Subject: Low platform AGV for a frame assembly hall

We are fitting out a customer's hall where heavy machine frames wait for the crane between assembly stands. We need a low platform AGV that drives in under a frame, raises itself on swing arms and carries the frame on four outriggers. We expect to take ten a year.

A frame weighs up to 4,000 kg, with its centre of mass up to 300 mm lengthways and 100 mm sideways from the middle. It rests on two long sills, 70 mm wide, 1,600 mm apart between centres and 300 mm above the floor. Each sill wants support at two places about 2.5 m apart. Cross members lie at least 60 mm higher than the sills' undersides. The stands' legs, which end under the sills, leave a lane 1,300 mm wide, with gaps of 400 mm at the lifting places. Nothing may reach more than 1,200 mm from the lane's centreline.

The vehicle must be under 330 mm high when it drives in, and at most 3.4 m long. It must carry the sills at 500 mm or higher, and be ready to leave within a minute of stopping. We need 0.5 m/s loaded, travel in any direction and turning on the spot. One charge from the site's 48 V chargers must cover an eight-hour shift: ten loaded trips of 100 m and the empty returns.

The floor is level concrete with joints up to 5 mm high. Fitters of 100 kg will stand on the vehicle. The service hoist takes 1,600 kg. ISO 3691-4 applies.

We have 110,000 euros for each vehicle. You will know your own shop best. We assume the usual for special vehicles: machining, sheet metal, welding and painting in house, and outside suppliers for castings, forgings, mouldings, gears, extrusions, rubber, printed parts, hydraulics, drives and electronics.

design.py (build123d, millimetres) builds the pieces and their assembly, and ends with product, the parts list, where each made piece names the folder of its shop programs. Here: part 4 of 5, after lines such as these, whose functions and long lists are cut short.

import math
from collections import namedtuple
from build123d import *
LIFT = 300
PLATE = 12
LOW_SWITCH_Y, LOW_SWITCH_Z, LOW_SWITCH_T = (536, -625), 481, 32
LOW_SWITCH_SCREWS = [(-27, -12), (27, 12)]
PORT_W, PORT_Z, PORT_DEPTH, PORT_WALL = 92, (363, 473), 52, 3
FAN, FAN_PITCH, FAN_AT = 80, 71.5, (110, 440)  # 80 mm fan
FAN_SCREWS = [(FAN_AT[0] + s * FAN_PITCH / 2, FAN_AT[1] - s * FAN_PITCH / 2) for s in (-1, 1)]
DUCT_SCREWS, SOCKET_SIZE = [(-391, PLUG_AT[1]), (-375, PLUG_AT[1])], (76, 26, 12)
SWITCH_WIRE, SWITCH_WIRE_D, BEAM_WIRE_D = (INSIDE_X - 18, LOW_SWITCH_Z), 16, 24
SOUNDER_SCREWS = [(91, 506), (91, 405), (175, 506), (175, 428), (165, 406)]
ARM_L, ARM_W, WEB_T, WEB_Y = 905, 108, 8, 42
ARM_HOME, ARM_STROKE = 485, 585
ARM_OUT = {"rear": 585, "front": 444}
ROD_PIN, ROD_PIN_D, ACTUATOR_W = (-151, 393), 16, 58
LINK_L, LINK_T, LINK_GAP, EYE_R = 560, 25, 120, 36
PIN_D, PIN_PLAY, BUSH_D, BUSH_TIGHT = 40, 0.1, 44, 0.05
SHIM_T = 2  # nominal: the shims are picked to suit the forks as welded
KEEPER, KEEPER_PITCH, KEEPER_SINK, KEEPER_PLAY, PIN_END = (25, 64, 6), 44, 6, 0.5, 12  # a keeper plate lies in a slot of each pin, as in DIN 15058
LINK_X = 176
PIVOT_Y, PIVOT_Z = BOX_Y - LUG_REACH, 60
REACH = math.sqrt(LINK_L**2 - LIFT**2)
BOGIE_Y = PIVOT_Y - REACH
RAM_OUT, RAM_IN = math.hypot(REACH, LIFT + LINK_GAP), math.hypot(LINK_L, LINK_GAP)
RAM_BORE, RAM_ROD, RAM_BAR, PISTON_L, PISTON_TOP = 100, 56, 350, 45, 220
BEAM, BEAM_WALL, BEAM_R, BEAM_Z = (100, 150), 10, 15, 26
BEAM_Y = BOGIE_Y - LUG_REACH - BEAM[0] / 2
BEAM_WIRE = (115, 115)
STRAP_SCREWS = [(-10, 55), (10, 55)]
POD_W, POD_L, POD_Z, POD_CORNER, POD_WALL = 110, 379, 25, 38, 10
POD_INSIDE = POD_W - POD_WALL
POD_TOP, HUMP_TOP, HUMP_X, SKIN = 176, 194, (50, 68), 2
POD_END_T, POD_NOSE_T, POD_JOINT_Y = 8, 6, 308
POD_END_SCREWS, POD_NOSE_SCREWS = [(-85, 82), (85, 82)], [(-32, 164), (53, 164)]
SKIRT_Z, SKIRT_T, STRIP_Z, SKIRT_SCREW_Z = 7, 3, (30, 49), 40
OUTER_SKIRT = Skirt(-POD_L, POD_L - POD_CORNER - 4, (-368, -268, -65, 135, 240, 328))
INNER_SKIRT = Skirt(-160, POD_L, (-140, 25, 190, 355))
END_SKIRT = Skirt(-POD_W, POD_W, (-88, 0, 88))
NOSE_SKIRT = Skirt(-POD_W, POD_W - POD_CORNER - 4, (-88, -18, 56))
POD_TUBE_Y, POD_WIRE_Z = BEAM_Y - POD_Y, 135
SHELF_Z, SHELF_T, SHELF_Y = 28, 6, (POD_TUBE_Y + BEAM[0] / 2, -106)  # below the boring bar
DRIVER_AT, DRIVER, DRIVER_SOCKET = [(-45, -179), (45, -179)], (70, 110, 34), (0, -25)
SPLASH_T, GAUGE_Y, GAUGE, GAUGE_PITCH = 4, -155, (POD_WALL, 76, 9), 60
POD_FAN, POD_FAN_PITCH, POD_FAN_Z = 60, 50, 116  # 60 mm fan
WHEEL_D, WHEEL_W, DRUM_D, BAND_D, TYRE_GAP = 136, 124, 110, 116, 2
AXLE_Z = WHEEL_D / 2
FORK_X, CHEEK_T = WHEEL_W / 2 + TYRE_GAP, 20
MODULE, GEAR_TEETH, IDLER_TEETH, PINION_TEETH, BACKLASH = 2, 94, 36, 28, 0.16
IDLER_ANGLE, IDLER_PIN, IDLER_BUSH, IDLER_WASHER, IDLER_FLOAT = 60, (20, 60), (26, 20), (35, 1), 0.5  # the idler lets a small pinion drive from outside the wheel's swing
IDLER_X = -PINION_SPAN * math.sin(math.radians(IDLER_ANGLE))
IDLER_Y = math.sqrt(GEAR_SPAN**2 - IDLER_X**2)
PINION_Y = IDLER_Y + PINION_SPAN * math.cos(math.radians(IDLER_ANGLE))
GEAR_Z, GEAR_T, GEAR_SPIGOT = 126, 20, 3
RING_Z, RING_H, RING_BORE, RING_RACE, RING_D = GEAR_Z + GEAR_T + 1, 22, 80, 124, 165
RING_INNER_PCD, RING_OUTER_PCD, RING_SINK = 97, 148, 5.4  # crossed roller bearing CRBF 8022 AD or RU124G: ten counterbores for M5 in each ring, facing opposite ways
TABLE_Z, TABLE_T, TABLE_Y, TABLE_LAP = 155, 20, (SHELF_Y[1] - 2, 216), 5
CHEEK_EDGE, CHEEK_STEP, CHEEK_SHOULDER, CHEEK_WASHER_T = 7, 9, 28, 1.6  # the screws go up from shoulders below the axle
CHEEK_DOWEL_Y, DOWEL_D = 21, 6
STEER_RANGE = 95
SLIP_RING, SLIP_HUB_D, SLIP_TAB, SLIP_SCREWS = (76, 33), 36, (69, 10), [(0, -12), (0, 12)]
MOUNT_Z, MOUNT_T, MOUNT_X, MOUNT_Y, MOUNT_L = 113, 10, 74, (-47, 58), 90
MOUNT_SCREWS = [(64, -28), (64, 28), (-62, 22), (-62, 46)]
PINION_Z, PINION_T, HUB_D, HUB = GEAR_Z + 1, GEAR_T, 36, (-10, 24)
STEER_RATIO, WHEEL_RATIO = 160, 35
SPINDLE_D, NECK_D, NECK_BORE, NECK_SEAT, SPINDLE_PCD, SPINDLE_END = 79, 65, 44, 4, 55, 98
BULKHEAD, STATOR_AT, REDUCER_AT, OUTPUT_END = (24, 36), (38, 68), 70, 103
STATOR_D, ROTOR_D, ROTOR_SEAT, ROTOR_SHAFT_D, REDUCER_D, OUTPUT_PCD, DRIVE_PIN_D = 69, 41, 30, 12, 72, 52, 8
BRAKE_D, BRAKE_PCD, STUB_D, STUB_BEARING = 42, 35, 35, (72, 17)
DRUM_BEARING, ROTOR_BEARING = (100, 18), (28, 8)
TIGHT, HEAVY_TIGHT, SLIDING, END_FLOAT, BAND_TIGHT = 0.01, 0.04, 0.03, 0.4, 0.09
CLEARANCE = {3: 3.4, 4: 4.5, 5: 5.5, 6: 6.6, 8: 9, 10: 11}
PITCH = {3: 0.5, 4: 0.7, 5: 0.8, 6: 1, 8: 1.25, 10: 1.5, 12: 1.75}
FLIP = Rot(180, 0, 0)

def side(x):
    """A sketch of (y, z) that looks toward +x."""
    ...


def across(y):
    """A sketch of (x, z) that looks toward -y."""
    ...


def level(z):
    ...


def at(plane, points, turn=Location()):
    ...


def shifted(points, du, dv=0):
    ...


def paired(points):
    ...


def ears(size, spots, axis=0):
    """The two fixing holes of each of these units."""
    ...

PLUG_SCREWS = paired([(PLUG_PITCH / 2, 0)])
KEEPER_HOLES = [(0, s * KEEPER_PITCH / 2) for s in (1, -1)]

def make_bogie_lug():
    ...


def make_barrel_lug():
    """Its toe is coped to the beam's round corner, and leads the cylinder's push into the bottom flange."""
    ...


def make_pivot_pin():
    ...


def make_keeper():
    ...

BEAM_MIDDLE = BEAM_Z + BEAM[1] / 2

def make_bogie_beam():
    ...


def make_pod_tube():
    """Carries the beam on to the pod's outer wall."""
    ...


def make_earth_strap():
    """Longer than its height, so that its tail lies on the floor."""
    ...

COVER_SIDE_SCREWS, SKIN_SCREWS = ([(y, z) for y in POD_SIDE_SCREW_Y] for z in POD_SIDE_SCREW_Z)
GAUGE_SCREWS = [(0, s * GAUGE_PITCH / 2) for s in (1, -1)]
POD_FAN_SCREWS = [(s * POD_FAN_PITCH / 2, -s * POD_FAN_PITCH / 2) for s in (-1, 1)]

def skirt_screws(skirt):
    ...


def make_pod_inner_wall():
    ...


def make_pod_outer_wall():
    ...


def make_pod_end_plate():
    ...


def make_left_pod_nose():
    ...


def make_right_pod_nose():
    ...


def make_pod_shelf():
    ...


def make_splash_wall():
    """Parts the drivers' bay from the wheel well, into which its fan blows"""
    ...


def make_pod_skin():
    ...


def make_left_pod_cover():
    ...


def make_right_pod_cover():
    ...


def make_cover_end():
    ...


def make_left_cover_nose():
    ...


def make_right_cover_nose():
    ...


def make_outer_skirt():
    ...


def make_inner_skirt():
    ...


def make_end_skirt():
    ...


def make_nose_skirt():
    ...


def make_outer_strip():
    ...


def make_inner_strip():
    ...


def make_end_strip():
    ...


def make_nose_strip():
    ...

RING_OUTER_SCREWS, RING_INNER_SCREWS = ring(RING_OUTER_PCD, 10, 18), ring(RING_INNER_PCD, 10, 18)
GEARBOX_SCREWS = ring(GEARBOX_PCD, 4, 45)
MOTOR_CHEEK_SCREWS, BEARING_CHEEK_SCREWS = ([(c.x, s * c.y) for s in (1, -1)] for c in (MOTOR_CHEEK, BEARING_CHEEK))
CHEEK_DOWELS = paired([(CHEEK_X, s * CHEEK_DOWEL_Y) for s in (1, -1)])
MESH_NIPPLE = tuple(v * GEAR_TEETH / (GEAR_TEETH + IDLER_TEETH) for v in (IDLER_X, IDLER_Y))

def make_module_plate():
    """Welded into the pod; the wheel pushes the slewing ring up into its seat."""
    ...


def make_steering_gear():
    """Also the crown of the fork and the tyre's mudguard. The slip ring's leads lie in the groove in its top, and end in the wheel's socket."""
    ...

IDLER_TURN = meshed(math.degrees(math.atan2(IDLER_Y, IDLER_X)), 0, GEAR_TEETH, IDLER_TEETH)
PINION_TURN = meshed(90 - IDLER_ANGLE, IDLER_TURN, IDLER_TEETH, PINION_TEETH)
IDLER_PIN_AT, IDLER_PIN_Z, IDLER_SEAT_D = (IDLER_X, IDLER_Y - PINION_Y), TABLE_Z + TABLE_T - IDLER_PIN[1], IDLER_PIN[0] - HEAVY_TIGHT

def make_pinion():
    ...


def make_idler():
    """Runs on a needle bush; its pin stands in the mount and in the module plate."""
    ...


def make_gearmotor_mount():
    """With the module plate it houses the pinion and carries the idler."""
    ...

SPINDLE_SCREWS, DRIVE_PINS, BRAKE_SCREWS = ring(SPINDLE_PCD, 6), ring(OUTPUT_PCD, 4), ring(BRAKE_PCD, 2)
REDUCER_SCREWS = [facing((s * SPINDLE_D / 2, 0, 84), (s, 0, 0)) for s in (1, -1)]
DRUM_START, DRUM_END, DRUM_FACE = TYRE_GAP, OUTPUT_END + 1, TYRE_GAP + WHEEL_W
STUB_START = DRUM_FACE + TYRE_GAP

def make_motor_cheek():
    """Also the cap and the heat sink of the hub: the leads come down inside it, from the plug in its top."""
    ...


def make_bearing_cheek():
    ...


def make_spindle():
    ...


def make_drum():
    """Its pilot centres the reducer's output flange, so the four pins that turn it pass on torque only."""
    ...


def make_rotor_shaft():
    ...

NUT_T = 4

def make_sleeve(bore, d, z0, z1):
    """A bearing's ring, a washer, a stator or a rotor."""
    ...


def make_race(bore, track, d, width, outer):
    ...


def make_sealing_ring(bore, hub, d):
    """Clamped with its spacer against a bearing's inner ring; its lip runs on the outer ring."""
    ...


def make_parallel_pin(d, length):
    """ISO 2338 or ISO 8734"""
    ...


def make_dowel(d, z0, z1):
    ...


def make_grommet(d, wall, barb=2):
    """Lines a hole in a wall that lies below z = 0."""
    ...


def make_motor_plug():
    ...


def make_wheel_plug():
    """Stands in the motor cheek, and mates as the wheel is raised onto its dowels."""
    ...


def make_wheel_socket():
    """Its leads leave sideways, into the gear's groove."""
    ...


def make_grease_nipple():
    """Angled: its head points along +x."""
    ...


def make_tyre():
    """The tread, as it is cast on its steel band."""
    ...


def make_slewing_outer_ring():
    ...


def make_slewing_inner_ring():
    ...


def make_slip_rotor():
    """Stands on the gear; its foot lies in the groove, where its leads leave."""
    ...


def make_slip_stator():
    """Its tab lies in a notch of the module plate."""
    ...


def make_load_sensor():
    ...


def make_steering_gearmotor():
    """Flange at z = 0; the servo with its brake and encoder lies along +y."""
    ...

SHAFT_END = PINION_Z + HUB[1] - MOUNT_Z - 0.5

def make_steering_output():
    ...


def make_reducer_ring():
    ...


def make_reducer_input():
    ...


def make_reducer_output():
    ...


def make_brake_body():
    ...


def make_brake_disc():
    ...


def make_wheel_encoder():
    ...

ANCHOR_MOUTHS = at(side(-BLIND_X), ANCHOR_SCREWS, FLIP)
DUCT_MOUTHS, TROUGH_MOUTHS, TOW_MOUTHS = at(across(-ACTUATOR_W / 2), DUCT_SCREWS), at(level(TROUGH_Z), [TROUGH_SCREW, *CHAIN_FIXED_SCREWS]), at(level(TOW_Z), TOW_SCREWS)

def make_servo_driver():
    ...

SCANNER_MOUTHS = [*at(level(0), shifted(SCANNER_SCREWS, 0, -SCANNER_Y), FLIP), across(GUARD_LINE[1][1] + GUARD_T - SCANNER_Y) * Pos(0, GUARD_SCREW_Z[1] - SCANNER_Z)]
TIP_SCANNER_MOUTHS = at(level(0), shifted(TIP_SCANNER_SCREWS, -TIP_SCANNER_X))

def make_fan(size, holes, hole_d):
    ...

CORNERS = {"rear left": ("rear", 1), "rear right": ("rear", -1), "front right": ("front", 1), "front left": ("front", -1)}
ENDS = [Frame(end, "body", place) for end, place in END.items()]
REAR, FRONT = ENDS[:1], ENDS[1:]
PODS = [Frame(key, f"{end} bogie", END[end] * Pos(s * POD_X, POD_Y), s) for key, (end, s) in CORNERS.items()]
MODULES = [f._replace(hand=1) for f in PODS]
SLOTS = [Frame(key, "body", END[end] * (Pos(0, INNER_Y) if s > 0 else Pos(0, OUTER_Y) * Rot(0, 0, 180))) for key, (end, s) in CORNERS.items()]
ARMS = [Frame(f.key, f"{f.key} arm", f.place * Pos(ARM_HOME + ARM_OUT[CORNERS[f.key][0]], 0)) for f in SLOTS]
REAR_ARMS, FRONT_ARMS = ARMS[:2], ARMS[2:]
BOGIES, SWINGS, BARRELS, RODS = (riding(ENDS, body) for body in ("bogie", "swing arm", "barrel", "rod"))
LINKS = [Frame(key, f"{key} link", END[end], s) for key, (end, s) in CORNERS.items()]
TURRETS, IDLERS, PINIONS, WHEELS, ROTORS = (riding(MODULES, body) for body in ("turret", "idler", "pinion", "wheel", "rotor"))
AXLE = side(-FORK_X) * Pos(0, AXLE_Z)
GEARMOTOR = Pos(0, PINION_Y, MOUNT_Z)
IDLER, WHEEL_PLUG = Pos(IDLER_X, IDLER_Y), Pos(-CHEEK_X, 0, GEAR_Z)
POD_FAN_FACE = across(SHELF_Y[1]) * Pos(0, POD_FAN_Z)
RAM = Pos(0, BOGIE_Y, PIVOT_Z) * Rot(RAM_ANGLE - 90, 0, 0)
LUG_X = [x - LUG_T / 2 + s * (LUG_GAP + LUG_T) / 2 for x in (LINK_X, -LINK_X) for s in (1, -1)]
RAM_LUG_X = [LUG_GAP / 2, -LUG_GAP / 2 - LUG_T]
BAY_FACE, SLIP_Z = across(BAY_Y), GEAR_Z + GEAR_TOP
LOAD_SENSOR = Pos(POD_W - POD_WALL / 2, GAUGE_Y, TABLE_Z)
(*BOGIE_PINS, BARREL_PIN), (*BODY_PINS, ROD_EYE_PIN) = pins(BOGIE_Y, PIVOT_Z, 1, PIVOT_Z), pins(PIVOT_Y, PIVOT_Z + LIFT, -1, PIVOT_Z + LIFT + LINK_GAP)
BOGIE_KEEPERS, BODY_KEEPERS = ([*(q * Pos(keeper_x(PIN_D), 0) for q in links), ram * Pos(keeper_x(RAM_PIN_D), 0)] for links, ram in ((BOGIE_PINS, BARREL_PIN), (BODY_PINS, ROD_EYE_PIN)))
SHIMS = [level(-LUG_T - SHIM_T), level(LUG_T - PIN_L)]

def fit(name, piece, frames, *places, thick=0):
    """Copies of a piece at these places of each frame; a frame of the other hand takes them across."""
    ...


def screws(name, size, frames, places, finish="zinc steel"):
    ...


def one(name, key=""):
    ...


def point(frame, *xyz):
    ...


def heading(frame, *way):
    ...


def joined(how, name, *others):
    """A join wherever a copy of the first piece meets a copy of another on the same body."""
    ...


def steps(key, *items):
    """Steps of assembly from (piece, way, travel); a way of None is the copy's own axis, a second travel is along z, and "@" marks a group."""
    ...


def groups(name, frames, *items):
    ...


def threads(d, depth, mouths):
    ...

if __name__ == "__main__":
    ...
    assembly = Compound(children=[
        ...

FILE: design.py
        *screws("Body pin screw", "ISO4017 M8x20", ENDS, [q for keeper in BODY_KEEPERS for q in at(keeper * level(KEEPER[2]), KEEPER_HOLES)]),  # Body pin screw
        *fit("Body shim", make_sleeve(PIN_D, 50, 0, SHIM_T), ENDS, *(q * shim for q in BODY_PINS for shim in SHIMS)),  # Body shim
        *fit("Bogie pin", make_pivot_pin(), BOGIES, *BOGIE_PINS),  # Bogie pin
        *fit("Bogie keeper", make_keeper(), BOGIES, *BOGIE_KEEPERS),  # Bogie keeper
        *screws("Bogie pin screw", "ISO4017 M8x20", BOGIES, [q for keeper in BOGIE_KEEPERS for q in at(keeper * level(KEEPER[2]), KEEPER_HOLES)]),  # Bogie pin screw
        *fit("Bogie shim", make_sleeve(PIN_D, 50, 0, SHIM_T), BOGIES, *(q * shim for q in BOGIE_PINS for shim in SHIMS)),  # Bogie shim
        *fit("Body nipple", make_grease_nipple(), ENDS, *(q * level(PIN_END) for q in BODY_PINS)),  # Body nipple
        *fit("Bogie nipple", make_grease_nipple(), BOGIES, *(q * level(PIN_END) for q in BOGIE_PINS)),  # Bogie nipple
        *fit("Bogie beam", make_bogie_beam(), BOGIES, Pos(0, BEAM_Y, BEAM_MIDDLE)),  # Bogie beam
        *fit("Pod tube", make_pod_tube(), MODULES, Pos(0, POD_TUBE_Y, BEAM_MIDDLE)),  # Pod tube
        *fit("Beam grommet", make_grommet(BEAM_WIRE_D, BEAM_WALL), BOGIES, *at(across(BEAM_Y + BEAM[0] / 2), paired([BEAM_WIRE]), FLIP)),  # Beam grommet
        *fit("Beam grommet", make_grommet(BEAM_WIRE_D, BEAM_WALL), MODULES, across(SHELF_Y[0]) * Pos(0, POD_WIRE_Z) * FLIP),  # Beam grommet
        *fit("Bogie lug", make_bogie_lug(), BOGIES, *(side(x) * Pos(BOGIE_Y, PIVOT_Z + LINK_GAP / 2) for x in LUG_X)),  # Bogie lug
        *fit("Barrel lug", make_barrel_lug(), BOGIES, *(side(x) * Pos(BOGIE_Y, PIVOT_Z) for x in RAM_LUG_X)),  # Barrel lug
        *fit("Earth strap", make_earth_strap(), BOGIES, across(BEAM_Y - BEAM[0] / 2)),  # Earth strap
        *fit("Strap washer", make_sleeve(5.3, 10, 0, 1), BOGIES, *at(across(BEAM_Y - BEAM[0] / 2 - SKIRT_T), STRAP_SCREWS)),  # Strap washer
        *screws("Strap screw", "ISO7380 M5x12", BOGIES, at(across(BEAM_Y - BEAM[0] / 2 - SKIRT_T - 1), STRAP_SCREWS)),  # Strap screw
        *fit("Pod inner wall", make_pod_inner_wall(), PODS, side(-POD_W), thick=POD_WALL),  # Pod inner wall
        *fit("Pod outer wall", make_pod_outer_wall(), PODS, side(POD_INSIDE), thick=POD_WALL),  # Pod outer wall
        *fit("Pod end plate", make_pod_end_plate(), MODULES, across(POD_END_T - POD_L)),  # Pod end plate
        *fit("Left pod nose", make_left_pod_nose(), MODULES[::2]),  # Left pod nose
        *fit("Right pod nose", make_right_pod_nose(), MODULES[1::2]),  # Right pod nose
        *fit("Pod shelf", make_pod_shelf(), MODULES, level(SHELF_Z)),  # Pod shelf
        *fit("Splash wall", make_splash_wall(), MODULES, across(SHELF_Y[1] + SPLASH_T)),  # Splash wall
        *fit("Pod fan", make_fan(POD_FAN, POD_FAN_SCREWS, CLEARANCE[4]), MODULES, POD_FAN_FACE),  # Pod fan
        *screws("Pod fan screw", "ISO4762 M4x30", MODULES, at(POD_FAN_FACE * level(25), POD_FAN_SCREWS)),  # Pod fan screw
        *fit("Servo driver", make_servo_driver(), MODULES, *at(level(SHELF_Z + SHELF_T), DRIVER_AT)),  # Servo driver
        *fit("Motor plug", make_motor_plug(), MODULES, *at(level(SHELF_Z + SHELF_T + DRIVER[2]), shifted(DRIVER_AT, *DRIVER_SOCKET))),  # Motor plug
        *fit("Load sensor", make_load_sensor(), PODS, LOAD_SENSOR),  # Load sensor
        *screws("Sensor screw", "ISO4762 M5x20", PODS, at(LOAD_SENSOR * level(GAUGE[2]), GAUGE_SCREWS)),  # Sensor screw
        *screws("Driver screw", "ISO4762 M4x8", MODULES, at(level(SHELF_Z + SHELF_T + 3), ears(DRIVER, DRIVER_AT, 1))),  # Driver screw
        *fit("Pod skin", make_pod_skin(), PODS, side(POD_W), thick=SKIN),  # Pod skin
        *fit("Left pod cover", make_left_pod_cover(), MODULES[::2]),  # Left pod cover
        *fit("Right pod cover", make_right_pod_cover(), MODULES[1::2]),  # Right pod cover
        *fit("Left cover nose", make_left_cover_nose(), MODULES[::2]),  # Left cover nose
        *fit("Right cover nose", make_right_cover_nose(), MODULES[1::2]),  # Right cover nose
        *fit("Cover end", make_cover_end(), PODS, across(-POD_L), thick=SKIN),  # Cover end
        *screws("Pod side screw", "ISO7380 M8x12", PODS, at(side(POD_W + SKIN), COVER_SIDE_SCREWS + SKIN_SCREWS)),  # Pod side screw
        *screws("Pod screw", "ISO7380 M6x8", PODS, at(across(-POD_L - SKIN), POD_END_SCREWS) + at(across(POD_L + SKIN), POD_NOSE_SCREWS, FLIP)),  # Pod screw
        *fit("Outer skirt", make_outer_skirt(), PODS, side(POD_W + SKIN), thick=SKIRT_T),  # Outer skirt
        *fit("Inner skirt", make_inner_skirt(), PODS, side(-POD_W - SKIRT_T), thick=SKIRT_T),  # Inner skirt
        *fit("End skirt", make_end_skirt(), PODS, across(-POD_L), thick=SKIRT_T),  # End skirt
        *fit("Nose skirt", make_nose_skirt(), PODS, across(POD_L + SKIRT_T), thick=SKIRT_T),  # Nose skirt
        *fit("Outer strip", make_outer_strip(), PODS, side(POD_W + SKIN + SKIRT_T), thick=SKIN),  # Outer strip
        *fit("Inner strip", make_inner_strip(), PODS, side(-POD_W - SKIRT_T - SKIN), thick=SKIN),  # Inner strip
        *fit("End strip", make_end_strip(), PODS, across(-POD_L - SKIRT_T), thick=SKIN),  # End strip
        *fit("Nose strip", make_nose_strip(), PODS, across(POD_L + SKIRT_T + SKIN), thick=SKIN),  # Nose strip
        *screws("Skirt screw", "ISO7380 M5x16", PODS, at(side(POD_W + 2 * SKIN + SKIRT_T), skirt_screws(OUTER_SKIRT)) + at(side(-POD_W - SKIRT_T - SKIN), skirt_screws(INNER_SKIRT), FLIP)),  # Skirt screw
        *screws("End skirt screw", "ISO7380 M5x12", PODS, at(across(-POD_L - SKIRT_T - SKIN), skirt_screws(END_SKIRT)) + at(across(POD_L + SKIRT_T + SKIN), skirt_screws(NOSE_SKIRT), FLIP)),  # End skirt screw
        *fit("Module plate", make_module_plate(), MODULES, level(TABLE_Z)),  # Module plate
        *fit("Mesh nipple", make_grease_nipple(), MODULES, Pos(*MESH_NIPPLE, TABLE_Z + TABLE_T)),  # Mesh nipple
        *fit("Slewing outer ring", make_slewing_outer_ring(), MODULES, level(RING_Z)),  # Slewing outer ring
        *fit("Slewing inner ring", make_slewing_inner_ring(), TURRETS, level(RING_Z)),  # Slewing inner ring
        *screws("Outer ring screw", "ISO4762 M5x22", MODULES, at(level(RING_Z + RING_SINK), RING_OUTER_SCREWS, FLIP)),  # Outer ring screw
        *screws("Inner ring screw", "ISO4762 M5x25", TURRETS, at(level(RING_Z + RING_H - RING_SINK), RING_INNER_SCREWS)),  # Inner ring screw
        *fit("Slip ring stator", make_slip_stator(), MODULES, level(SLIP_Z)),  # Slip ring stator
        *fit("Slip ring rotor", make_slip_rotor(), TURRETS, level(SLIP_Z)),  # Slip ring rotor
        *screws("Slip ring screw", "ISO4762 M4x40", TURRETS, at(level(SLIP_Z + SLIP_RING[1]), SLIP_SCREWS)),  # Slip ring screw
        *fit("Gearmotor mount", make_gearmotor_mount(), MODULES, GEARMOTOR),  # Gearmotor mount
        *screws("Mount screw", "ISO10642 M8x35", MODULES, at(Pos(0, PINION_Y, TABLE_Z + TABLE_T), MOUNT_SCREWS)),  # Mount screw
        *fit("Steering gearmotor", make_steering_gearmotor(), MODULES, GEARMOTOR),  # Steering gearmotor
        *screws("Gearmotor screw", "ISO10642 M6x20", MODULES, at(GEARMOTOR * level(MOUNT_T), GEARBOX_SCREWS)),  # Gearmotor screw
        *fit("Steering output", make_steering_output(), PINIONS, GEARMOTOR * Rot(0, 0, PINION_TURN)),  # Steering output
        *fit("Pinion", make_pinion(), PINIONS, Pos(0, PINION_Y, PINION_Z) * Rot(0, 0, PINION_TURN)),  # Pinion
        *fit("Pinion washer", make_sleeve(6.6, 28, 0, 2), PINIONS, Pos(0, PINION_Y, PINION_Z + HUB[1])),  # Pinion washer
        *screws("Pinion screw", "ISO7380 M6x16", PINIONS, [Pos(0, PINION_Y, PINION_Z + HUB[1] + 2)]),  # Pinion screw
        *fit("Idler pin", make_parallel_pin(*IDLER_PIN), MODULES, IDLER * level(IDLER_PIN_Z)),  # Idler pin
        *fit("Idler washer", make_sleeve(IDLER_PIN[0] + 0.1, IDLER_WASHER[0], 0, IDLER_WASHER[1]), MODULES, IDLER * level(MOUNT_Z + MOUNT_T)),  # Idler washer
        *fit("Idler", make_idler(), IDLERS, IDLER * level(PINION_Z) * Rot(0, 0, IDLER_TURN)),  # Idler
        *fit("Idler bush", make_sleeve(IDLER_PIN[0] + SLIDING, IDLER_BUSH[0], 0, IDLER_BUSH[1]), IDLERS, IDLER * level(PINION_Z)),  # Idler bush
        *fit("Steering gear", make_steering_gear(), TURRETS, level(GEAR_Z)),  # Steering gear
        *fit("Wheel socket", make_wheel_socket(), TURRETS, WHEEL_PLUG),  # Wheel socket
        *fit("Wheel plug", make_wheel_plug(), TURRETS, WHEEL_PLUG),  # Wheel plug
        *fit("Cheek dowel", make_parallel_pin(DOWEL_D, 20), TURRETS, *at(level(GEAR_Z - 10), CHEEK_DOWELS)),  # Cheek dowel
        *fit("Motor cheek", make_motor_cheek(), TURRETS, AXLE * level(-CHEEK_T)),  # Motor cheek
        *fit("Bearing cheek", make_bearing_cheek(), TURRETS, AXLE * level(2 * FORK_X + CHEEK_T) * Rot(0, 180, 0)),  # Bearing cheek
        *fit("Cheek washer", make_sleeve(8.4, 16, 0, CHEEK_WASHER_T), TURRETS, *at(level(AXLE_Z - CHEEK_SHOULDER), MOTOR_CHEEK_SCREWS, FLIP)),  # Cheek washer
        *screws("Cheek screw", "ISO4762 M8x100", TURRETS, at(level(AXLE_Z - CHEEK_SHOULDER - CHEEK_WASHER_T), MOTOR_CHEEK_SCREWS, FLIP) + at(level(AXLE_Z - CHEEK_SHOULDER), BEARING_CHEEK_SCREWS, FLIP)),  # Cheek screw
        *fit("Spindle", make_spindle(), TURRETS, AXLE),  # Spindle
        *screws("Spindle screw", "ISO10642 M5x30", TURRETS, at(AXLE * level(-CHEEK_T), SPINDLE_SCREWS, FLIP)),  # Spindle screw
        *fit("Stator", make_sleeve(ROTOR_D + 1, STATOR_D - 0.04, *STATOR_AT), TURRETS, AXLE),  # Stator
        *fit("Rotor", make_sleeve(ROTOR_SEAT, ROTOR_D, 42, 66), ROTORS, AXLE),  # Rotor
        *fit("Rotor shaft", make_rotor_shaft(), ROTORS, AXLE),  # Rotor shaft
        *fit("Rotor bearing outer ring", make_sleeve(17.2, ROTOR_BEARING[0], 0, ROTOR_BEARING[1]), TURRETS, AXLE * level(BULKHEAD[0])),  # Rotor bearing outer ring
        *fit("Rotor bearing inner ring", make_sleeve(ROTOR_SHAFT_D, 17.1, 0, ROTOR_BEARING[1]), ROTORS, AXLE * level(BULKHEAD[0])),  # Rotor bearing inner ring
        *fit("Brake body", make_brake_body(), TURRETS, AXLE),  # Brake body
        *fit("Brake disc", make_brake_disc(), ROTORS, AXLE),  # Brake disc
        *fit("Encoder magnet", make_dowel(6, 0, 3), ROTORS, AXLE),  # Encoder magnet
        *fit("Wheel encoder", make_wheel_encoder(), TURRETS, AXLE),  # Wheel encoder
        *screws("Brake screw", "ISO4762 M3x35", TURRETS, at(AXLE * level(-3), BRAKE_SCREWS, FLIP)),  # Brake screw
        *fit("Reducer ring", make_reducer_ring(), TURRETS, AXLE),  # Reducer ring
        *fit("Reducer input", make_reducer_input(), ROTORS, AXLE),  # Reducer input
        *fit("Reducer output", make_reducer_output(), WHEELS, AXLE),  # Reducer output
        *screws("Reducer screw", "ISO7380 M5x12", TURRETS, [AXLE * q for q in REDUCER_SCREWS]),  # Reducer screw
        *fit("Drum seal", make_sealing_ring(NECK_D + 0.1, 75, DRUM_BEARING[0] - 4), TURRETS, AXLE),  # Drum seal
        *fit("Drum bearing inner ring", make_race(NECK_D, 77, *DRUM_BEARING, False), TURRETS, AXLE * level(DRUM_START)),  # Drum bearing inner ring
        *fit("Drum bearing outer ring", make_race(NECK_D, 77, *DRUM_BEARING, True), WHEELS, AXLE * level(DRUM_START)),  # Drum bearing outer ring
        *fit("Drum", make_drum(), WHEELS, AXLE),  # Drum
        *fit("Tyre", make_tyre(), WHEELS, AXLE),  # Tyre

        *fit("Tyre band", make_sleeve(DRUM_D, BAND_D, DRUM_START, DRUM_FACE), WHEELS, AXLE),  # Tyre band
        *fit("Drive pin", make_parallel_pin(DRIVE_PIN_D, 30), WHEELS, *at(AXLE * level(DRUM_FACE - 30), DRIVE_PINS)),  # Drive pin
        *fit("Stub seal", make_sealing_ring(STUB_D + 0.1, 45, STUB_BEARING[0] - 4), WHEELS, AXLE * level(DRUM_FACE)),  # Stub seal
        *fit("Stub bearing inner ring", make_race(STUB_D, 47, *STUB_BEARING, False), WHEELS, AXLE * level(STUB_START)),  # Stub bearing inner ring
        *fit("Stub bearing outer ring", make_race(STUB_D, 47, *STUB_BEARING, True), TURRETS, AXLE * level(STUB_START)),  # Stub bearing outer ring
    ])

    S355, S235, DC01, C45, ALLOY = "structural steel S355", "mild steel S235", "steel DC01", "steel C45", "alloy steel 42CrMo4"
    GREY, BLACK, RED, PALE, ZINC = "#414140 paint", "#1d1d1d paint", "#e01b1f paint", "#c4c9cd paint", "zinc steel"
    MADE = {
        (S355, GREY): "Bay floor, Bay wall, Side plate, Ledge, Seam bar, Rail bracket, Box floor, Inner wall, Corner brace, Divider, Rear wall, Tail shelf, Front wall, Blind plate, Body lug, Rod lug, "
                      "Long corner plate, Short corner plate, Inner pocket cover, Outer pocket cover, Tail cover, Front lip, Rear lip",
        ("structural steel S690", GREY): "Box roof",
        (S355, BLACK): "Front pad, Rear pad, Lower link, Upper link, Torsion tube, Bogie beam, Pod tube, Bogie lug, Barrel lug, Pod inner wall, Pod outer wall, Pod end plate, Pod shelf, Splash wall, Module plate",
        (S355, PALE): "Bottom flange, Web, Arm end plate, Tip block, Front top flange, Rear top flange, Tip guard",
        (S355, ZINC): "Bearing cheek",
        (S235, GREY): "Nose wall, Nose top, Scanner guard, Guard floor, Hood rim, Hood top, Fascia",
        (S235, BLACK): "Front deck panel, Middle deck panel, Rear deck panel, Centre cover, Left pod nose, Right pod nose",
        (S235, ZINC): "Control panel, Cable rail, Pad carrier, Body keeper, Bogie keeper",
        (DC01, GREY): "Louvre panel",
        (DC01, ZINC): "Chain trough, Tow bar",
        (DC01, BLACK): "Pod skin, Leading chevron, Trailing chevron",
        (DC01, RED): "Left pod cover, Right pod cover, Left cover nose, Right cover nose, Cover end, Outer strip, Inner strip, End strip, Nose strip",
        ("aluminium 6063-T6", "#e4e7e8 paint"): "Middle border, Border joint, First side border, First corner border, End border, Second corner border, Second side border, Left deck rest, Right deck rest",
        ("aluminium 6061-T6", "aluminium"): "Handle, Gearmotor mount, Spindle, Motor cheek, Cover spacer, Panel spacer, Nose post, Tail post",
        ("aluminium 5052-H32", "#f0f0ee paint"): "Control plate",
        ("aluminium 5052-H32", BLACK): "Name plate",
        (C45, "blackened steel"): "Drum, Rotor shaft, Rod pin",
        (ALLOY, "blackened steel"): "Steering gear, Idler, Pinion, Body pin, Bogie pin, Barrel pin, Rod eye pin",
        ("phosphor bronze", "phosphor bronze"): "Lower bush, Upper bush, Mouth shoe",
        ("acetal (POM)", "white plastic"): "Tail shoe, Pod guide",
        ("PA12", RED): "Stop cap, Scanner cap",
        ("PA12", GREY): "Port recess, Camera mount",
        ("PA12", "white plastic"): "Lead duct",
        ("rubber NBR", "black rubber"): "Outer skirt, Inner skirt, End skirt, Nose skirt, Earth strap, Rest pad, Rest lip",
        ("FR4", "green plastic"): "Distribution board",
    }
    SHARED = {"Lower bush": "Bush", "Upper bush": "Bush", "Body pin": "Pivot pin", "Bogie pin": "Pivot pin", "Cover spacer": "Spacer", "Panel spacer": "Spacer",
              "Barrel pin": "Ram pin", "Rod eye pin": "Ram pin", "Body keeper": "Keeper", "Bogie keeper": "Keeper", "Leading chevron": "Chevron", "Trailing chevron": "Chevron"}

    def bought(name, finish, grams, **more):
        return {"bought": name, "finish": finish, "grams": grams, **more}

    def barrel(d, length):
        return [{"male": True, "d": d, "pitch": 1, "from": [0, 0, 0], "to": [0, 0, -length]}]

    def ring_nut(d):
        return bought(f"ring nut M{d}x1", "black plastic", 2, threads=[{"male": False, "d": d, "pitch": 1, "from": [0, 0, 0], "to": [0, 0, NUT_T]}])

    CYLINDER = "hydraulic cylinder 100/56 x 60, 350 bar, with load-holding valve, 24 V lowering valve with compensated flow regulator, and position transducer"
    ACTUATOR = "ball-screw linear actuator 48 V 1700 N, stroke 585, with driver, brake and safe encoder"
    SLEWING = "sealed crossed roller bearing CRBF 8022 AD, 80x165x22, counterbored from opposite sides"
    SLIP = "pancake slip ring 76 x 33, sealed, three ways of 30 A and ten of 2 A"
    BALL = "spherical plain bearing GE 45, 45x68x32, PTFE fabric, sealed"
    ENERGY_CHAIN = "energy chain 15 x 27, bend radius 24, 560 long, with its end brackets"
    ISOLATOR = "battery isolator switch 22 mm, 80 V 200 A, with removable key"
    SCANNER = "safety laser scanner 24 V 5 W, upright"
    STEERING = "servo gearmotor 48 V 400 W, right-angle planetary gearbox size 90, 160:1, 160 N m, 220 peak, taper-roller output for 6.5 kN, with brake and safe absolute encoder"
    MOTOR = "frameless servo motor 69x18, 48 V 390 W, with a PT1000 temperature sensor in its winding"
    REDUCER = "cycloidal reducer 35:1, 72 x 33, 45 N m, output flange in a crossed-roller bearing for 2.8 kN"
    BRAKE = "permanent-magnet brake 42 mm, closed without power, 24 V 11 W, 2 N m"
    STOP = "emergency stop button 16 mm, two NC contacts"
    EYE = "navigation camera 24 V 3 W"
    TYRE = "press-on band tyre 136 x 124 x 110, cast NDI polyurethane 75 Shore D on a steel band bored H7, for 2200 kg at 4 km/h"
    BOUGHT = {
        "Battery": bought("LiFePO4 battery 48 V 140 Ah with thermistors and a common-port BMS that a charger wakes", "#27374f paint", 68000),
        "Power pack": bought("hydraulic power pack 48 V 2 kW, 350 bar, with relief valve, pressure sensors, controller and two proportional valves", "#55595c paint", 24000),
        "Vehicle computer": bought("industrial computer 24 V 25 W with radio and CAN", "aluminium", 1100),
        "Safety controller": bought("safety controller 24 V 8 W with sensor inputs, and switched outputs for contactors, brakes, lamps and sounders", "yellow plastic", 600),
        "Converter": bought("DC/DC converter 48 V to 24 V 300 W with enable input", "aluminium", 650),
        "Contactor": bought("contactor 48 V 200 A, coil 24 V", "black plastic", 450),
        "Main fuse": bought("fuse 160 A 80 V in its holder", "black plastic", 180),
        "Fuse block": bought("fuse block 80 V with return bar: switched 4 x 40 A, 4 x 7.5 A and 63 A; ahead of the contactors 10 A and 2 x 30 A", "black plastic", 520),
        "Main switch": bought(ISOLATOR, "black plastic", 190, threads=[{"male": True, "d": 22, "pitch": 1, "from": [0, 0, 9], "to": [0, 0, -PORT_WALL]}]),
        "Switch key": bought(ISOLATOR, "black plastic", 10),
        "Blanking plug": bought("blanking plug 22 mm", "black plastic", 5, threads=barrel(22, 10)),
        "Rescue pendant": bought("hold-to-run pendant with three buttons, key, its own 24 V 2 Ah battery and a coiled lead of 5 m", "yellow plastic", 850),
        "Pendant holder": bought("wall holder for the pendant", "aluminium", 230, material="aluminium"),
        "Rescue socket": bought("panel socket 22 mm, 24 V 6 A, five pins, with the pendant's plug", "black plastic", 35, threads=barrel(22, 18)),
        "Rescue box": bought("terminal box with four change-over relays, coils 24 V", "#77787a plastic", 260),
        **{name: ring_nut(22) for name in ("Main switch nut", "Blanking nut", "Rescue nut")},
        "Precharge unit": bought("precharge unit 48 V: relay with coil 24 V, and resistor 22 ohm 50 W", "aluminium", 170),
        "Charge relay": bought("relay 48 V 50 A, coil 24 V, with auxiliary contact", "black plastic", 140),
        "Cable entry": bought("split cable entry strip with grommets and strain relief", "black plastic", 140),
        "Bay grommet": bought("grommet for a hole of 16 in a wall of 10", "black rubber", 2, material="rubber EPDM"),
        "Beam grommet": bought("grommet for a hole of 24 in a wall of 10", "black rubber", 3, material="rubber EPDM"),
        "Tow bar grommet": bought("grommet for a hole of 16 in a wall of 3", "black rubber", 1, material="rubber EPDM"),
        **{name: bought(ENERGY_CHAIN, "black plastic", 40) for name in ("Chain fixed end", "Chain moving end")},
        "Arm socket": bought("keyed hybrid socket with power, signal and coaxial contacts", "#77787a plastic", 30, threads=threads(4, SOCKET_SIZE[2], at(level(0), PLUG_SCREWS))),
        "Arm plug": bought("keyed hybrid plug with power, signal and coaxial contacts", "#77787a plastic", 45),
        "Motor plug": bought("keyed hybrid motor plug M16, 30 A", "steel", 35, threads=[{"male": False, "d": 16, "pitch": 1, "from": [0, 0, 0], "to": [0, 0, 8]}]),
        "Wheel plug": bought("keyed blind-mate hybrid plug 14 mm, three contacts of 30 A and ten of 2 A, sealed", "black plastic", 9),
        "Wheel socket": bought("keyed blind-mate hybrid socket 14 mm, three contacts of 30 A and ten of 2 A, sealed", "black plastic", 8),
        "Load sensor": bought("bolt-on strain transducer 24 V with amplifier", "steel", 55),
        **{name: bought("shim ring DIN 988 40 x 50 x 2", "steel", 11, material="steel") for name in ("Body shim", "Bogie shim")},
        **{name: bought(BALL, "steel", 220) for name in ("Barrel eye race", "Rod eye race")},
        **{name: bought(BALL, "steel", 200) for name in ("Barrel eye ball", "Rod eye ball")},
        "Port sleeve": bought("steel compression sleeve 5.3 x 7 x 3", ZINC, 0.4, material="steel"),
        "Cap sleeve": bought("steel compression sleeve 6.4 x 8 x 4", ZINC, 0.6, material="steel"),
        "Cap nose sleeve": bought("steel compression sleeve 5.3 x 7 x 4", ZINC, 0.5, material="steel"),
        "Strap washer": {"bought": "ISO7089 M5", "finish": ZINC},
        "Corner washer": {"bought": "ISO7089 M10", "finish": ZINC},
        "Dome washer": {"bought": "ISO7089 M10", "finish": ZINC},
        "Cheek washer": {"bought": "ISO7089 M8", "finish": ZINC},
        **{name: bought("angled grease nipple DIN 71412 C M6", ZINC, 6, threads=barrel(6, 5.5)) for name in ("Body nipple", "Bogie nipple", "Mesh nipple")},
        "Servo driver": bought("servo driver 48 V 15 A, 40 A peak, with safe torque off, I2t limit, analogue and motor temperature inputs, brake and fan outputs and brake release input", "#2b4f8f paint", 380,
                               threads=[{"male": True, "d": 16, "pitch": 1, "from": [*DRIVER_SOCKET, DRIVER[2] + 7.5], "to": [*DRIVER_SOCKET, DRIVER[2]]}]),
        "Board post": bought("spacer sleeve 3.2 x 6 x 8", "white plastic", 0.2),
        "Fan": bought("fan 80 x 25, 24 V 2 W", "black plastic", 85, threads=threads(4, 25, at(level(25), shifted(FAN_SCREWS, -FAN_AT[0], -FAN_AT[1])))),
        "Pod fan": bought("sealed fan 60 x 25, 24 V 3 W", "black plastic", 65),
        "Sonar": bought("ultrasonic sensor M18, 24 V 1 W", "#77787a plastic", 35, threads=barrel(18, 36)),
        "Sonar nut": ring_nut(18),
        "Service socket": bought("charging socket 22 mm, 48 V 30 A, finger-safe, with two 24 V pilot pins", "black plastic", 40, threads=barrel(22, 18)),
        "Socket nut": ring_nut(22),
        "Low switch": bought("inductive proximity switch 24 V, block type, range 20 mm", "#e07a1c plastic", 150, threads=threads(6, LOW_SWITCH_T, at(level(LOW_SWITCH_T), LOW_SWITCH_SCREWS))),
        **{name: bought(SCANNER, "#17171d plastic", 800, threads=threads(5, 10, SCANNER_MOUTHS)) for name in ("Nose scanner", "Tail scanner")},
        "Tip scanner": bought("safety laser scanner 24 V 4 W, hanging", "#17171d plastic", 550, threads=threads(5, 10, TIP_SCANNER_MOUTHS)),
        "Camera": bought(EYE, "#d8d8d4 paint", 110),
        "Camera lens": bought(EYE, "black plastic", 6),
        "Camera window": bought(EYE, "black plastic", 1),
        "Sounder": bought("flat sounder 24 V 5 W", "#9a9a98 plastic", 220, threads=threads(4, 26, at(level(26), SOUNDER_SCREWS))),
        "Lamp": bought("LED signal lamp 24 V 2 W, self-adhesive", "white plastic", 22),
        "Antenna": bought("WLAN stud antenna M12", "black plastic", 45, threads=[{"male": True, "d": 12, "pitch": PITCH[12], "from": [0, 0, 0], "to": [0, 0, -PLATE]}]),
        **{name: bought(STOP, "#d8cf12 plastic", 22, threads=barrel(16, 22)) for name in ("Stop button", "Tail stop button")},
        **{name: bought(STOP, "#c8201e plastic", 6) for name in ("Stop mushroom", "Tail stop mushroom")},
        "Push button": bought("push button 16 mm, 24 V", "#2c2c2c plastic", 12, threads=barrel(16, 22)),
        **{name: ring_nut(16) for name in ("Button nut", "Tail stop nut")},
        "Reset button": bought("push button 12 mm, 24 V", "#2c2c2c plastic", 6, threads=barrel(12, 11)),
        "Reset nut": ring_nut(12),
        "Cylinder barrel": bought(CYLINDER, BLACK, 15500),
        "Cylinder rod": bought(CYLINDER, "chrome", 10500),
        "Actuator case": bought(ACTUATOR, "aluminium", 5800, threads=threads(6, 12, ANCHOR_MOUTHS) + threads(4, 10, DUCT_MOUTHS) + threads(4, 7, TROUGH_MOUTHS)),
        "Actuator rod": bought(ACTUATOR, "chrome", 1400, threads=threads(4, 9, TOW_MOUTHS)),
        "Slewing outer ring": bought(SLEWING, "steel", 1500),
        "Slewing inner ring": bought(SLEWING, "steel", 1100),
        "Slip ring stator": bought(SLIP, "aluminium", 190),
        "Slip ring rotor": bought(SLIP, "black plastic", 90),
        "Steering gearmotor": bought(STEERING, "#2a2a2c paint", 6400, threads=threads(6, 12, at(level(0), GEARBOX_SCREWS))),
        "Steering output": bought(STEERING, "steel", 340, threads=threads(6, 16, [level(SHAFT_END)])),
        "Pinion washer": bought("shaft end washer 6.6 x 28 x 2", ZINC, 9),
        "Idler pin": bought("hardened and ground dowel pin ISO 8734 20 m6 x 60", "steel", 147, material="steel"),
        "Idler washer": bought("hardened thrust washer AS 2035, 20x35x1", "steel", 5, material="steel"),
        "Idler bush": bought("sealed drawn-cup needle bush HK 2020-2RS, 20x26x20, rated 12.7 kN", "steel", 24),
        "Cheek dowel": {"bought": "ISO2338 6x20"},
        "Drive pin": {"bought": "ISO2338 8x30"},
        "Stator": bought(MOTOR, "copper", 290),
        "Rotor": bought(MOTOR, "steel", 100),
        "Rotor bearing outer ring": {"bought": "BEARING 6001"},
        "Rotor bearing inner ring": {"bought": "BEARING 6001"},
        "Brake body": bought(BRAKE, "blackened steel", 150),
        "Brake disc": bought(BRAKE, "steel", 20),
        "Encoder magnet": {"bought": "MAGNET 6x3"},
        "Wheel encoder": bought("absolute magnetic encoder 5 V, 14 bit", "green plastic", 14),
        "Reducer ring": bought(REDUCER, "steel", 540, threads=threads(5, 14, REDUCER_SCREWS)),
        "Reducer input": bought(REDUCER, "steel", 45),
        "Reducer output": bought(REDUCER, "steel", 290),
        "Drum seal": bought("Nilos sealing ring for 65 x 100, with its spacer", "steel", 24, material="steel"),
        "Stub seal": bought("Nilos sealing ring for 35 x 72, with its spacer", "steel", 15, material="steel"),
        "Drum bearing inner ring": bought("cylindrical roller bearing NJ 1013 E C3, 65x100x18, rated 62 kN", "steel", 170),
        "Drum bearing outer ring": bought("cylindrical roller bearing NJ 1013 E C3, 65x100x18, rated 62 kN", "steel", 270),
        "Stub bearing inner ring": bought("cylindrical roller bearing NJ 207 E C3, 35x72x17, rated 53 kN", "steel", 100),
        "Stub bearing outer ring": bought("cylindrical roller bearing NJ 207 E C3, 35x72x17, rated 53 kN", "steel", 190),
        "Tyre": bought(TYRE, "#1d6b4c rubber", 600),
        "Tyre band": bought(TYRE, "steel", 1040, material="steel"),
    }

    UP, DOWN, OUT, IN, AHEAD, BACK = (0, 0, 1), (0, 0, -1), (1, 0, 0), (-1, 0, 0), (0, 1, 0), (0, -1, 0)
    SIDE_BORDERS = ["First side border", "First corner border", "End border", "Second corner border", "Second side border"]
    ORDER = [
        # An arm box is bored in line as it leaves its group, while no side plate or brace stands in the bar's way.
        *groups("arm box", ENDS, ("Box floor", UP, 50), ("Divider", UP, 200), ("Blind plate", UP, 200), ("Inner wall", BACK, 100), ("Rear wall + Front wall", AHEAD, 100), ("Tail shelf", AHEAD, 50), ("Box roof", UP, 50),
                ("Rod lug", BACK, 150), ("Body lug", BACK, 150)),
        *steps("", ("Bay floor", UP, 50), ("Bay wall", UP, 250), ("Side plate", OUT, 100), ("@arm box", (ENDS, AHEAD), 550), ("Corner brace", None, (-120, -250)), ("Rail bracket", UP, 100), ("Ledge", UP, 50), ("Seam bar", UP, 50)),

        *groups("rotor", MODULES, ("Rotor shaft", OUT, 50), ("Rotor", IN, 80), ("Encoder magnet", IN, 20)),
        *groups("drum", MODULES, ("Drum", OUT, 50), ("Drive pin", OUT, 55), ("Tyre + Tyre band", OUT, 150), ("Stub seal", OUT, 25), ("Stub bearing inner ring + Stub bearing outer ring", OUT, 25)),
        *groups("idler", MODULES, ("Idler", UP, 50), ("Idler bush", DOWN, 30)),
        *groups("steering drive", MODULES, ("Gearmotor mount", UP, 50), ("Steering gearmotor + Steering output", DOWN, 50), ("Gearmotor screw", None, 50), ("Pinion", UP, 40), ("Pinion washer", UP, 30), ("Pinion screw", None, 30),
                ("Idler pin", UP, 45), ("Idler washer", UP, 60), ("@idler", (MODULES, UP), 60)),
        *groups("module", MODULES, ("Spindle", OUT, 50), ("Rotor bearing outer ring + Rotor bearing inner ring", IN, 50), ("Stator", OUT, 80), ("@rotor", (MODULES, OUT), 110), ("Brake body + Brake disc", IN, 40),
                ("Wheel encoder", IN, 20), ("Brake screw", None, 45), ("Reducer ring + Reducer input + Reducer output", OUT, 45), ("Reducer screw", None, 20), ("@drum", (MODULES, OUT), 130),
                ("Drum bearing inner ring + Drum bearing outer ring", IN, 35), ("Drum seal", IN, 15), ("Bearing cheek", OUT, 25), ("Motor cheek", IN, 25), ("Spindle screw", None, 40), ("Cheek dowel", UP, 30), ("Wheel plug", UP, 25)),
        *groups("pod cover", PODS, ("Left pod cover + Right pod cover", UP, 50), ("Cover end", BACK, 30), ("Left cover nose + Right cover nose", AHEAD, 60)),
        *groups("swing arm", ENDS, ("Torsion tube", UP, 50), ("Lower link", UP, 400), ("Lower bush", None, 40)),
        *groups("link", LINKS, ("Upper link", UP, 50), ("Upper bush", None, 40)),
        *groups("cylinder", ENDS, ("Cylinder barrel + Cylinder rod", UP, 50), ("Barrel eye race + Barrel eye ball", OUT, 40), ("Rod eye race + Rod eye ball", OUT, 40)),
        # The beam is welded all round to the pods' inner walls before the lugs go on; the finished bogie is bored in line through the ways in its pod walls.
        *groups("running gear", ENDS, ("Bogie beam", UP, 50), ("Pod inner wall", OUT, 50), ("Bogie lug", AHEAD, 120), ("Barrel lug", AHEAD, 120), ("Pod tube", UP, 170), ("Pod end plate", UP, 170), ("Pod shelf", AHEAD, 800),
                ("Pod outer wall", OUT, 50), ("Splash wall", UP, 160), ("Module plate", UP, 40), ("Left pod nose + Right pod nose", AHEAD, 100), ("Beam grommet", None, 20),
                ("Slewing outer ring + Slewing inner ring", DOWN, 170), ("Outer ring screw", None, 160), ("Steering gear", DOWN, 150), ("Inner ring screw", None, 35), ("Slip ring stator + Slip ring rotor", UP, 45), ("Slip ring screw", None, 50),
                ("Wheel socket", DOWN, 130), ("@module", (MODULES, DOWN), 150), ("Cheek washer", None, 30), ("Cheek screw", None, 125), ("@steering drive", (MODULES, DOWN), 180), ("Mount screw", None, 45), ("Mesh nipple", None, 20),
                ("Servo driver", UP, 160), ("Driver screw", None, 160), ("Pod fan", None, (35, 100)), ("Pod fan screw", None, 40), ("Motor plug", UP, 120), ("Load sensor", UP, 30), ("Sensor screw", None, 35),
                ("Pod skin", OUT, 20), ("@pod cover", (PODS, UP), 140), ("Pod side screw + Pod screw", None, 20), ("Outer skirt", OUT, 20), ("Inner skirt", DOWN, 60), ("End skirt", BACK, 20), ("Nose skirt", AHEAD, 20),
                ("Outer strip", OUT, 20), ("Inner strip", DOWN, 60), ("End strip", BACK, 20), ("Nose strip", AHEAD, 20), ("Skirt screw", None, 25), ("End skirt screw", None, 20), ("Earth strap", BACK, 50), ("Strap washer", None, 20), ("Strap screw", None, 20),
                ("@swing arm", (ENDS, (0, REACH / LINK_L, LIFT / LINK_L)), 500), ("@link", (LINKS, UP), 400), ("@cylinder", (ENDS, UP), 550), ("Bogie shim", AHEAD, 70), ("Bogie pin", None, 75), ("Barrel pin", None, 75),
                ("Bogie keeper", UP, 200), ("Bogie pin screw", None, 25), ("Bogie nipple", None, 25)),
        *steps("", ("@running gear", (ENDS, DOWN), 260), ("Body shim", BACK, 70), ("Body pin", None, 75), ("Rod eye pin", None, 75), ("Body keeper", DOWN, 200), ("Body pin screw", None, 25), ("Body nipple", None, 25),
               ("Bay grommet", None, 20), ("Cable entry", AHEAD, 40), ("Entry screw", None, 35), ("Cable rail", UP, 100), ("Rail screw", None, 60)),

        *groups("top flange", ARMS, ("Front top flange + Rear top flange", UP, 50), ("Tip block", DOWN, 30)),
        *groups("cap", FRONT_ARMS, ("Stop cap", OUT, 50), ("Control plate", None, 60), ("Control screw", None, 30), ("Stop button + Stop mushroom", None, 60), ("Push button", None, 60), ("Button nut", None, 25)),
        *groups("cap", REAR_ARMS, ("Scanner cap", OUT, 50), ("Reset button", None, 30), ("Reset nut", None, 15)),
        *groups("tow bar", ARMS, ("Tow bar", UP, 50), ("Tow bar grommet", None, 20), ("Chain moving end", DOWN, 30), ("Moving end screw", None, 25)),
        *groups("actuator", ARMS, ("Actuator case + Actuator rod", UP, 50), ("Chain trough", UP, 80), ("Trough screw", None, 25), ("Chain fixed end", UP, 30), ("Fixed end screw", None, 25), ("@tow bar", (ARMS, UP), 30), ("Tow bar screw", None, 25),
                ("Lead duct", BACK, 30), ("Duct screw", None, 45), ("Arm socket", BACK, 25)),
        *groups("arm", ARMS, ("Bottom flange", UP, 50), ("Web", UP, 150), ("Arm end plate", UP, 150), ("Tip guard", UP, 150), ("@top flange", (ARMS, UP), 50), ("Tail shoe", None, 20), ("Tail shoe screw", None, 25),
                ("@actuator", (ARMS, IN), 820), ("Rod pin", None, 110), ("Leading chevron", AHEAD, 20), ("Trailing chevron", BACK, 20), ("Chevron screw", None, 30), ("Tip scanner", OUT, 110), ("Tip scanner screw", None, 45), ("Antenna", UP, 25),
                ("@cap", (ARMS, OUT), 140), ("Cap sleeve + Cap nose sleeve", None, 20), ("Cap screw", None, 20), ("Cap nose screw", None, 20), ("Pad carrier", UP, 60), ("Front pad + Rear pad", UP, 40), ("Pad screw + Notch screw", None, 65), ("Front lip + Rear lip", UP, 20), ("Lip screw", None, 30)),
        *steps("", ("@arm", (ARMS, OUT), 960), ("Anchor screw", None, 90)),
        *(step for f, rise in zip(SLOTS, (-250, 150) * 2) for step in steps(f.key, ("Arm plug", None, (25, rise)), ("Plug screw", None, (30, rise)))),
        *steps("", ("Mouth shoe", OUT, 150), ("Mouth shoe screw", None, 25), ("Long corner plate + Short corner plate", UP, 230), ("Corner washer", None, 20), ("Corner screw + Small corner screw", None, 30),
               ("Name plate", None, 20), ("Pod guide", DOWN, 140), ("Guide screw", None, 40), ("Low switch", IN, 70), ("Switch screw", None, 35)),

        {"group": "control panel", "steps": steps("", ("Control panel", UP, 50), ("Vehicle computer + Safety controller + Converter + Fuse block + Contactor + Main fuse", UP, 30), ("Unit screw", None, 110), ("Board post", UP, 110),
                                                 ("Distribution board", UP, 110), ("Board screw", None, 110))},
        *steps("front", ("Rescue box + Charge relay", None, (35, 140)), ("Relay screw", None, 45)),
        *steps("", ("Battery", UP, 230), ("Power pack", UP, 230), ("Bay screw", None, 230), ("Panel spacer", UP, 230)),
        {"put": ["@control panel"], "from": UP, "travel": 230},
        *groups("louvre", ENDS, ("Louvre panel", OUT, 50), ("Fan", IN, 30), ("Fan screw", None, 20), ("Sonar", None, 50), ("Sonar nut", None, 45)),
        *groups("port", ENDS, ("Port recess", OUT, 50), ("Service socket + Blanking plug", None, 90), ("Socket nut + Blanking nut", None, 30), ("Main switch", IN, 30), ("Main switch nut", None, 70), ("Switch key", None, 70)),
        *steps("", ("Panel screw", None, 230)),
        *steps("rear", ("Precharge unit + Charge relay", None, (25, 120)), ("Relay screw", None, 45)),
        *steps("", ("@louvre", (ENDS, OUT), 60), ("Louvre screw", None, 25), ("@port", (ENDS, OUT), 110), ("Port sleeve", None, 25), ("Port screw", None, 25)),

        {"group": "fascias", "steps": steps("", ("Fascia", BACK, 50), ("Handle", BACK, 30), ("Handle screw", None, 25))},
        {"group": "hood", "steps": steps("", ("Hood top", UP, 50), ("Hood rim", DOWN, 40), ("Camera mount", DOWN, 70), ("Camera screw", None, 20), ("Camera + Camera lens + Camera window", BACK, 45))},
        {"group": "nose", "steps": steps("", ("Nose wall", UP, 50), ("Nose top", UP, 20), ("Scanner guard", BACK, 90), ("Guard floor", DOWN, 30), ("Sounder", AHEAD, 100), ("Sounder screw", None, 20),
                                        ("Nose scanner", AHEAD, 190), ("Scanner screw", None, 30), ("Guard screw", None, 20))},
        {"put": ["@fascias"], "from": BACK, "travel": 70},
        *groups("tail", REAR, ("Tail cover", UP, 50), ("Tail stop button + Tail stop mushroom", None, 35), ("Tail stop nut", None, 30), ("Rescue socket", None, 35), ("Rescue nut", None, 30)),
        *steps("", ("Fascia screw", None, 70), ("Lamp", BACK, 70), ("Inner pocket cover + Outer pocket cover", UP, 40), ("Dome washer", UP, 20), ("Pocket screw + Small pocket screw + Dome screw", None, 40), ("Cover spacer", UP, 40),
               ("Tail post", AHEAD, 40), ("Centre cover", UP, 40), ("@tail", (REAR, AHEAD), 200), ("Tail screw", None, 45), ("Tail scanner", UP, 200), ("Tail scanner screw", None, 30),
               ("Pendant holder", AHEAD, 30), ("Holder screw", None, 50), ("Rescue pendant", UP, 60), ("Nose post", BACK, 70)),
        {"put": ["@nose"], "from": BACK, "travel": 120},
        {"put": ["@hood"], "from": BACK, "travel": 150},
        *groups("border", ENDS, *((name, UP, 30) for name in SIDE_BORDERS)),
        *steps("", ("Nose screw", None, 90), ("Hood screw", None, 30), ("Centre cover screw + End cover screw", None, 40), ("@border", (ENDS, UP), 40), ("Middle border + Border joint", UP, 40), ("Front deck panel + Middle deck panel + Rear deck panel", UP, 30),
               ("Deck screw + Seam screw", None, 40), ("Left deck rest + Right deck rest", UP, 30), ("Rest screw", None, 50), ("Rest pad", UP, 20), ("Rest lip", UP, 20)),
    ]

    # Plates are MIG welded, the S690 roofs to a procedure of their own; the covers and the mitres of the border are TIG welded and dressed flush; the torsion tube and the bogie beam are bevelled and welded through.
    # The lugs go on one by one from the outside in, each bevelled and welded through from the side that is still open.
    # Screws in steel and aluminium are set with thread locker; "glue" on round seats is retaining compound.
    JOINS = [
        *joined("weld", "Bay wall", "Bay floor", "Side plate", "Seam bar", "Rail bracket"),
        *joined("weld", "Side plate", "Bay floor", "Ledge", "Inner wall", "Box floor", "Box roof"),
        *joined("weld", "Box floor", "Inner wall", "Divider", "Rear wall", "Front wall", "Blind plate", "Body lug", "Rod lug"),
        *joined("weld", "Box roof", "Inner wall", "Divider", "Body lug", "Rod lug", "Rear wall", "Front wall", "Blind plate"),
        *joined("weld", "Inner wall", "Body lug", "Rod lug", "Rail bracket"),
        *joined("weld", "Blind plate", "Divider"),
        *joined("weld", "Ledge", "Box roof"),
        *joined("weld", "Tail shelf", "Rear wall"),
        *joined("weld", "Corner brace", "Box floor", "Box roof", "Side plate", "Inner wall"),
        *[j for a, b in zip(SIDE_BORDERS, SIDE_BORDERS[1:]) for j in joined("weld", a, b)],
        *joined("weld", "Nose wall", "Nose top", "Scanner guard"),
        *joined("weld", "Guard floor", "Scanner guard"),
        *joined("weld", "Hood rim", "Hood top"),
        *joined("weld", "Web", "Bottom flange", "Front top flange", "Rear top flange", "Arm end plate"),
        *joined("weld", "Tip block", "Front top flange", "Rear top flange"),
        *joined("weld", "Bottom flange", "Arm end plate", "Tip guard"),
        *joined("weld", "Torsion tube", "Lower link"),
        *joined("weld", "Bogie beam", "Bogie lug", "Barrel lug", "Pod inner wall"),
        *joined("weld", "Pod inner wall", "Pod end plate", "Pod shelf", "Left pod nose", "Right pod nose"),
        *joined("weld", "Pod outer wall", "Pod end plate", "Pod shelf", "Left pod nose", "Right pod nose"),
        *joined("weld", "Pod tube", "Pod inner wall", "Pod outer wall", "Pod shelf"),
        *joined("weld", "Module plate", "Pod inner wall", "Pod outer wall"),
        *joined("weld", "Splash wall", "Pod inner wall", "Pod outer wall", "Pod shelf"),
        *joined("weld", "Left pod cover", "Cover end", "Left cover nose"),
        *joined("weld", "Right pod cover", "Cover end", "Right cover nose"),
        *joined("press", "Lower bush", "Lower link"),
        *joined("press", "Upper bush", "Upper link"),
        *joined("press", "Cheek dowel", "Motor cheek", "Bearing cheek"),
        *joined("press", "Idler pin", "Gearmotor mount"),
        *joined("press", "Idler bush", "Idler"),
        *joined("press", "Cylinder barrel", "Barrel eye race"),
        *joined("press", "Cylinder rod", "Rod eye race"),
        *joined("press", "Drum", "Drum bearing outer ring", "Stub bearing inner ring", "Drive pin", "Tyre band"),
        *joined("press", "Spindle", "Rotor bearing outer ring"),
        *joined("press", "Rotor shaft", "Rotor bearing inner ring"),
        *joined("glue", "Rotor shaft", "Rotor", "Encoder magnet", "Brake disc", "Reducer input"),
        *joined("glue", "Spindle", "Stator", "Reducer ring"),
        *joined("glue", "Wheel plug", "Motor cheek"),
        *joined("glue", "Wheel socket", "Steering gear"),
        *joined("glue", "Arm socket", "Lead duct"),
        *joined("glue", "Name plate", "Side plate"),
        *joined("glue", "Border joint", "Ledge"),
        *joined("glue", "Rest pad", "Left deck rest", "Right deck rest", "Rest lip"),
        *joined("glue", "Camera", "Camera mount"),
        *joined("glue", "Lamp", "Front wall"),
        *joined("rests", "Rescue pendant", "Pendant holder"),
    ]

    def hinge(name, on, moves, frame, place, axis, **more):
        return {"name": name, "type": "hinge", "on": on, "moves": moves, "at": point(frame, *place), "axis": heading(frame, *axis), **more}

    RAM_STROKE = round(RAM_OUT - RAM_IN, 2)
    LOW_PIN, HIGH_PIN = (0, BOGIE_Y, PIVOT_Z), (0, PIVOT_Y, PIVOT_Z + LIFT)
    JOINTS = [
        hinge("rear swing", "rear bogie", "rear swing arm", ENDS[0], LOW_PIN, OUT),
        hinge("rear pivot", "rear swing arm", "body", ENDS[0], HIGH_PIN, OUT),
        hinge("front pivot", "body", "front swing arm", ENDS[1], HIGH_PIN, OUT),
        hinge("front swing", "front swing arm", "front bogie", ENDS[1], LOW_PIN, OUT),
    ]
    LOOPS, COUPLES, DRIVES, STOPS = [], [], [], []
    for f in ENDS:
        end, ram = f.key, [one("Cylinder barrel", f.key), one("Cylinder rod", f.key)]
        JOINTS += [hinge(f"{end} barrel", f"{end} bogie", f"{end} barrel", f, LOW_PIN, OUT),
                   {"name": f"{end} lift", "type": "slide", "on": f"{end} barrel", "moves": f"{end} rod", "at": point(f, *(RAM * level(PISTON_TOP)).position),
                    "axis": heading(f, 0, REACH / RAM_OUT, (LIFT + LINK_GAP) / RAM_OUT), "range": [-RAM_STROKE, 0]}]
        LOOPS.append({"between": [f"{end} rod", "body"], "at": point(f, 0, PIVOT_Y, PIVOT_Z + LIFT + LINK_GAP), "axis": OUT})
        STOPS += [{"joint": f"{end} lift", "at": value, "between": ram} for value in (-RAM_STROKE, 0)]
        DRIVES.append({"joint": f"{end} lift", "by": ram, "rated": round(math.pi / 4 * RAM_BORE**2 * RAM_BAR / 10), "peak": round(math.pi / 4 * RAM_BORE**2 * RAM_BAR / 10), "speed": 3, "brake": True})  # the brake is a load-holding valve
    for link, module, arm in zip(LINKS, MODULES, ARMS):
        key = link.key
        bogie, out, actuator = module.body, ARM_OUT[CORNERS[key][0]], [one("Actuator case", key), one("Actuator rod", key)]
        JOINTS += [
            hinge(f"{key} link", bogie, f"{key} link", link, (LINK_X, BOGIE_Y, PIVOT_Z + LINK_GAP), OUT),
            hinge(f"{key} steer", bogie, f"{key} turret", module, (0, 0, RING_Z + RING_H / 2), UP, range=[-STEER_RANGE, STEER_RANGE]),
            hinge(f"{key} idler", bogie, f"{key} idler", module, (IDLER_X, IDLER_Y, PINION_Z + PINION_T / 2), UP),
            hinge(f"{key} pinion", bogie, f"{key} pinion", module, (0, PINION_Y, MOUNT_Z), UP),
            hinge(f"{key} wheel", f"{key} turret", f"{key} wheel", module, (0, 0, AXLE_Z), OUT),
            hinge(f"{key} rotor", f"{key} turret", f"{key} rotor", module, (0, 0, AXLE_Z), OUT),
            {"name": f"{key} arm", "type": "slide", "on": "body", "moves": f"{key} arm", "at": point(arm, -ARM_L, 0, ROD_PIN[1]), "axis": heading(arm, *OUT), "range": [-out, ARM_STROKE - out]}]
        LOOPS.append({"between": [f"{key} link", "body"], "at": point(link, LINK_X, PIVOT_Y, PIVOT_Z + LIFT + LINK_GAP), "axis": OUT})
        STOPS += [{"joint": f"{key} arm", "at": value, "between": actuator} for value in (-out, ARM_STROKE - out)]
        COUPLES += [
            {"follows": f"{key} idler", "drive": f"{key} steer", "ratio": -GEAR_TEETH / IDLER_TEETH, "between": [one("Idler", key), one("Steering gear", key)]},
            {"follows": f"{key} pinion", "drive": f"{key} idler", "ratio": -IDLER_TEETH / PINION_TEETH, "between": [one("Pinion", key), one("Idler", key)]},
            {"follows": f"{key} rotor", "drive": f"{key} wheel", "ratio": -WHEEL_RATIO, "between": [one("Reducer input", key), one("Reducer output", key)], "unit": True}]
        DRIVES += [
            {"joint": f"{key} wheel", "by": [one("Stator", key), one("Rotor", key)], "rated": 37, "peak": 110, "speed": 3000 * 6 // WHEEL_RATIO, "brake": True},
            {"joint": f"{key} steer", "by": [one("Steering gearmotor", key), one("Steering output", key)], "rated": 515, "peak": 700, "speed": 3000 * 6 * PINION_TEETH // (STEER_RATIO * GEAR_TEETH), "brake": True},
            {"joint": f"{key} arm", "by": actuator, "rated": 1700, "peak": 2500, "speed": 40, "brake": True}]
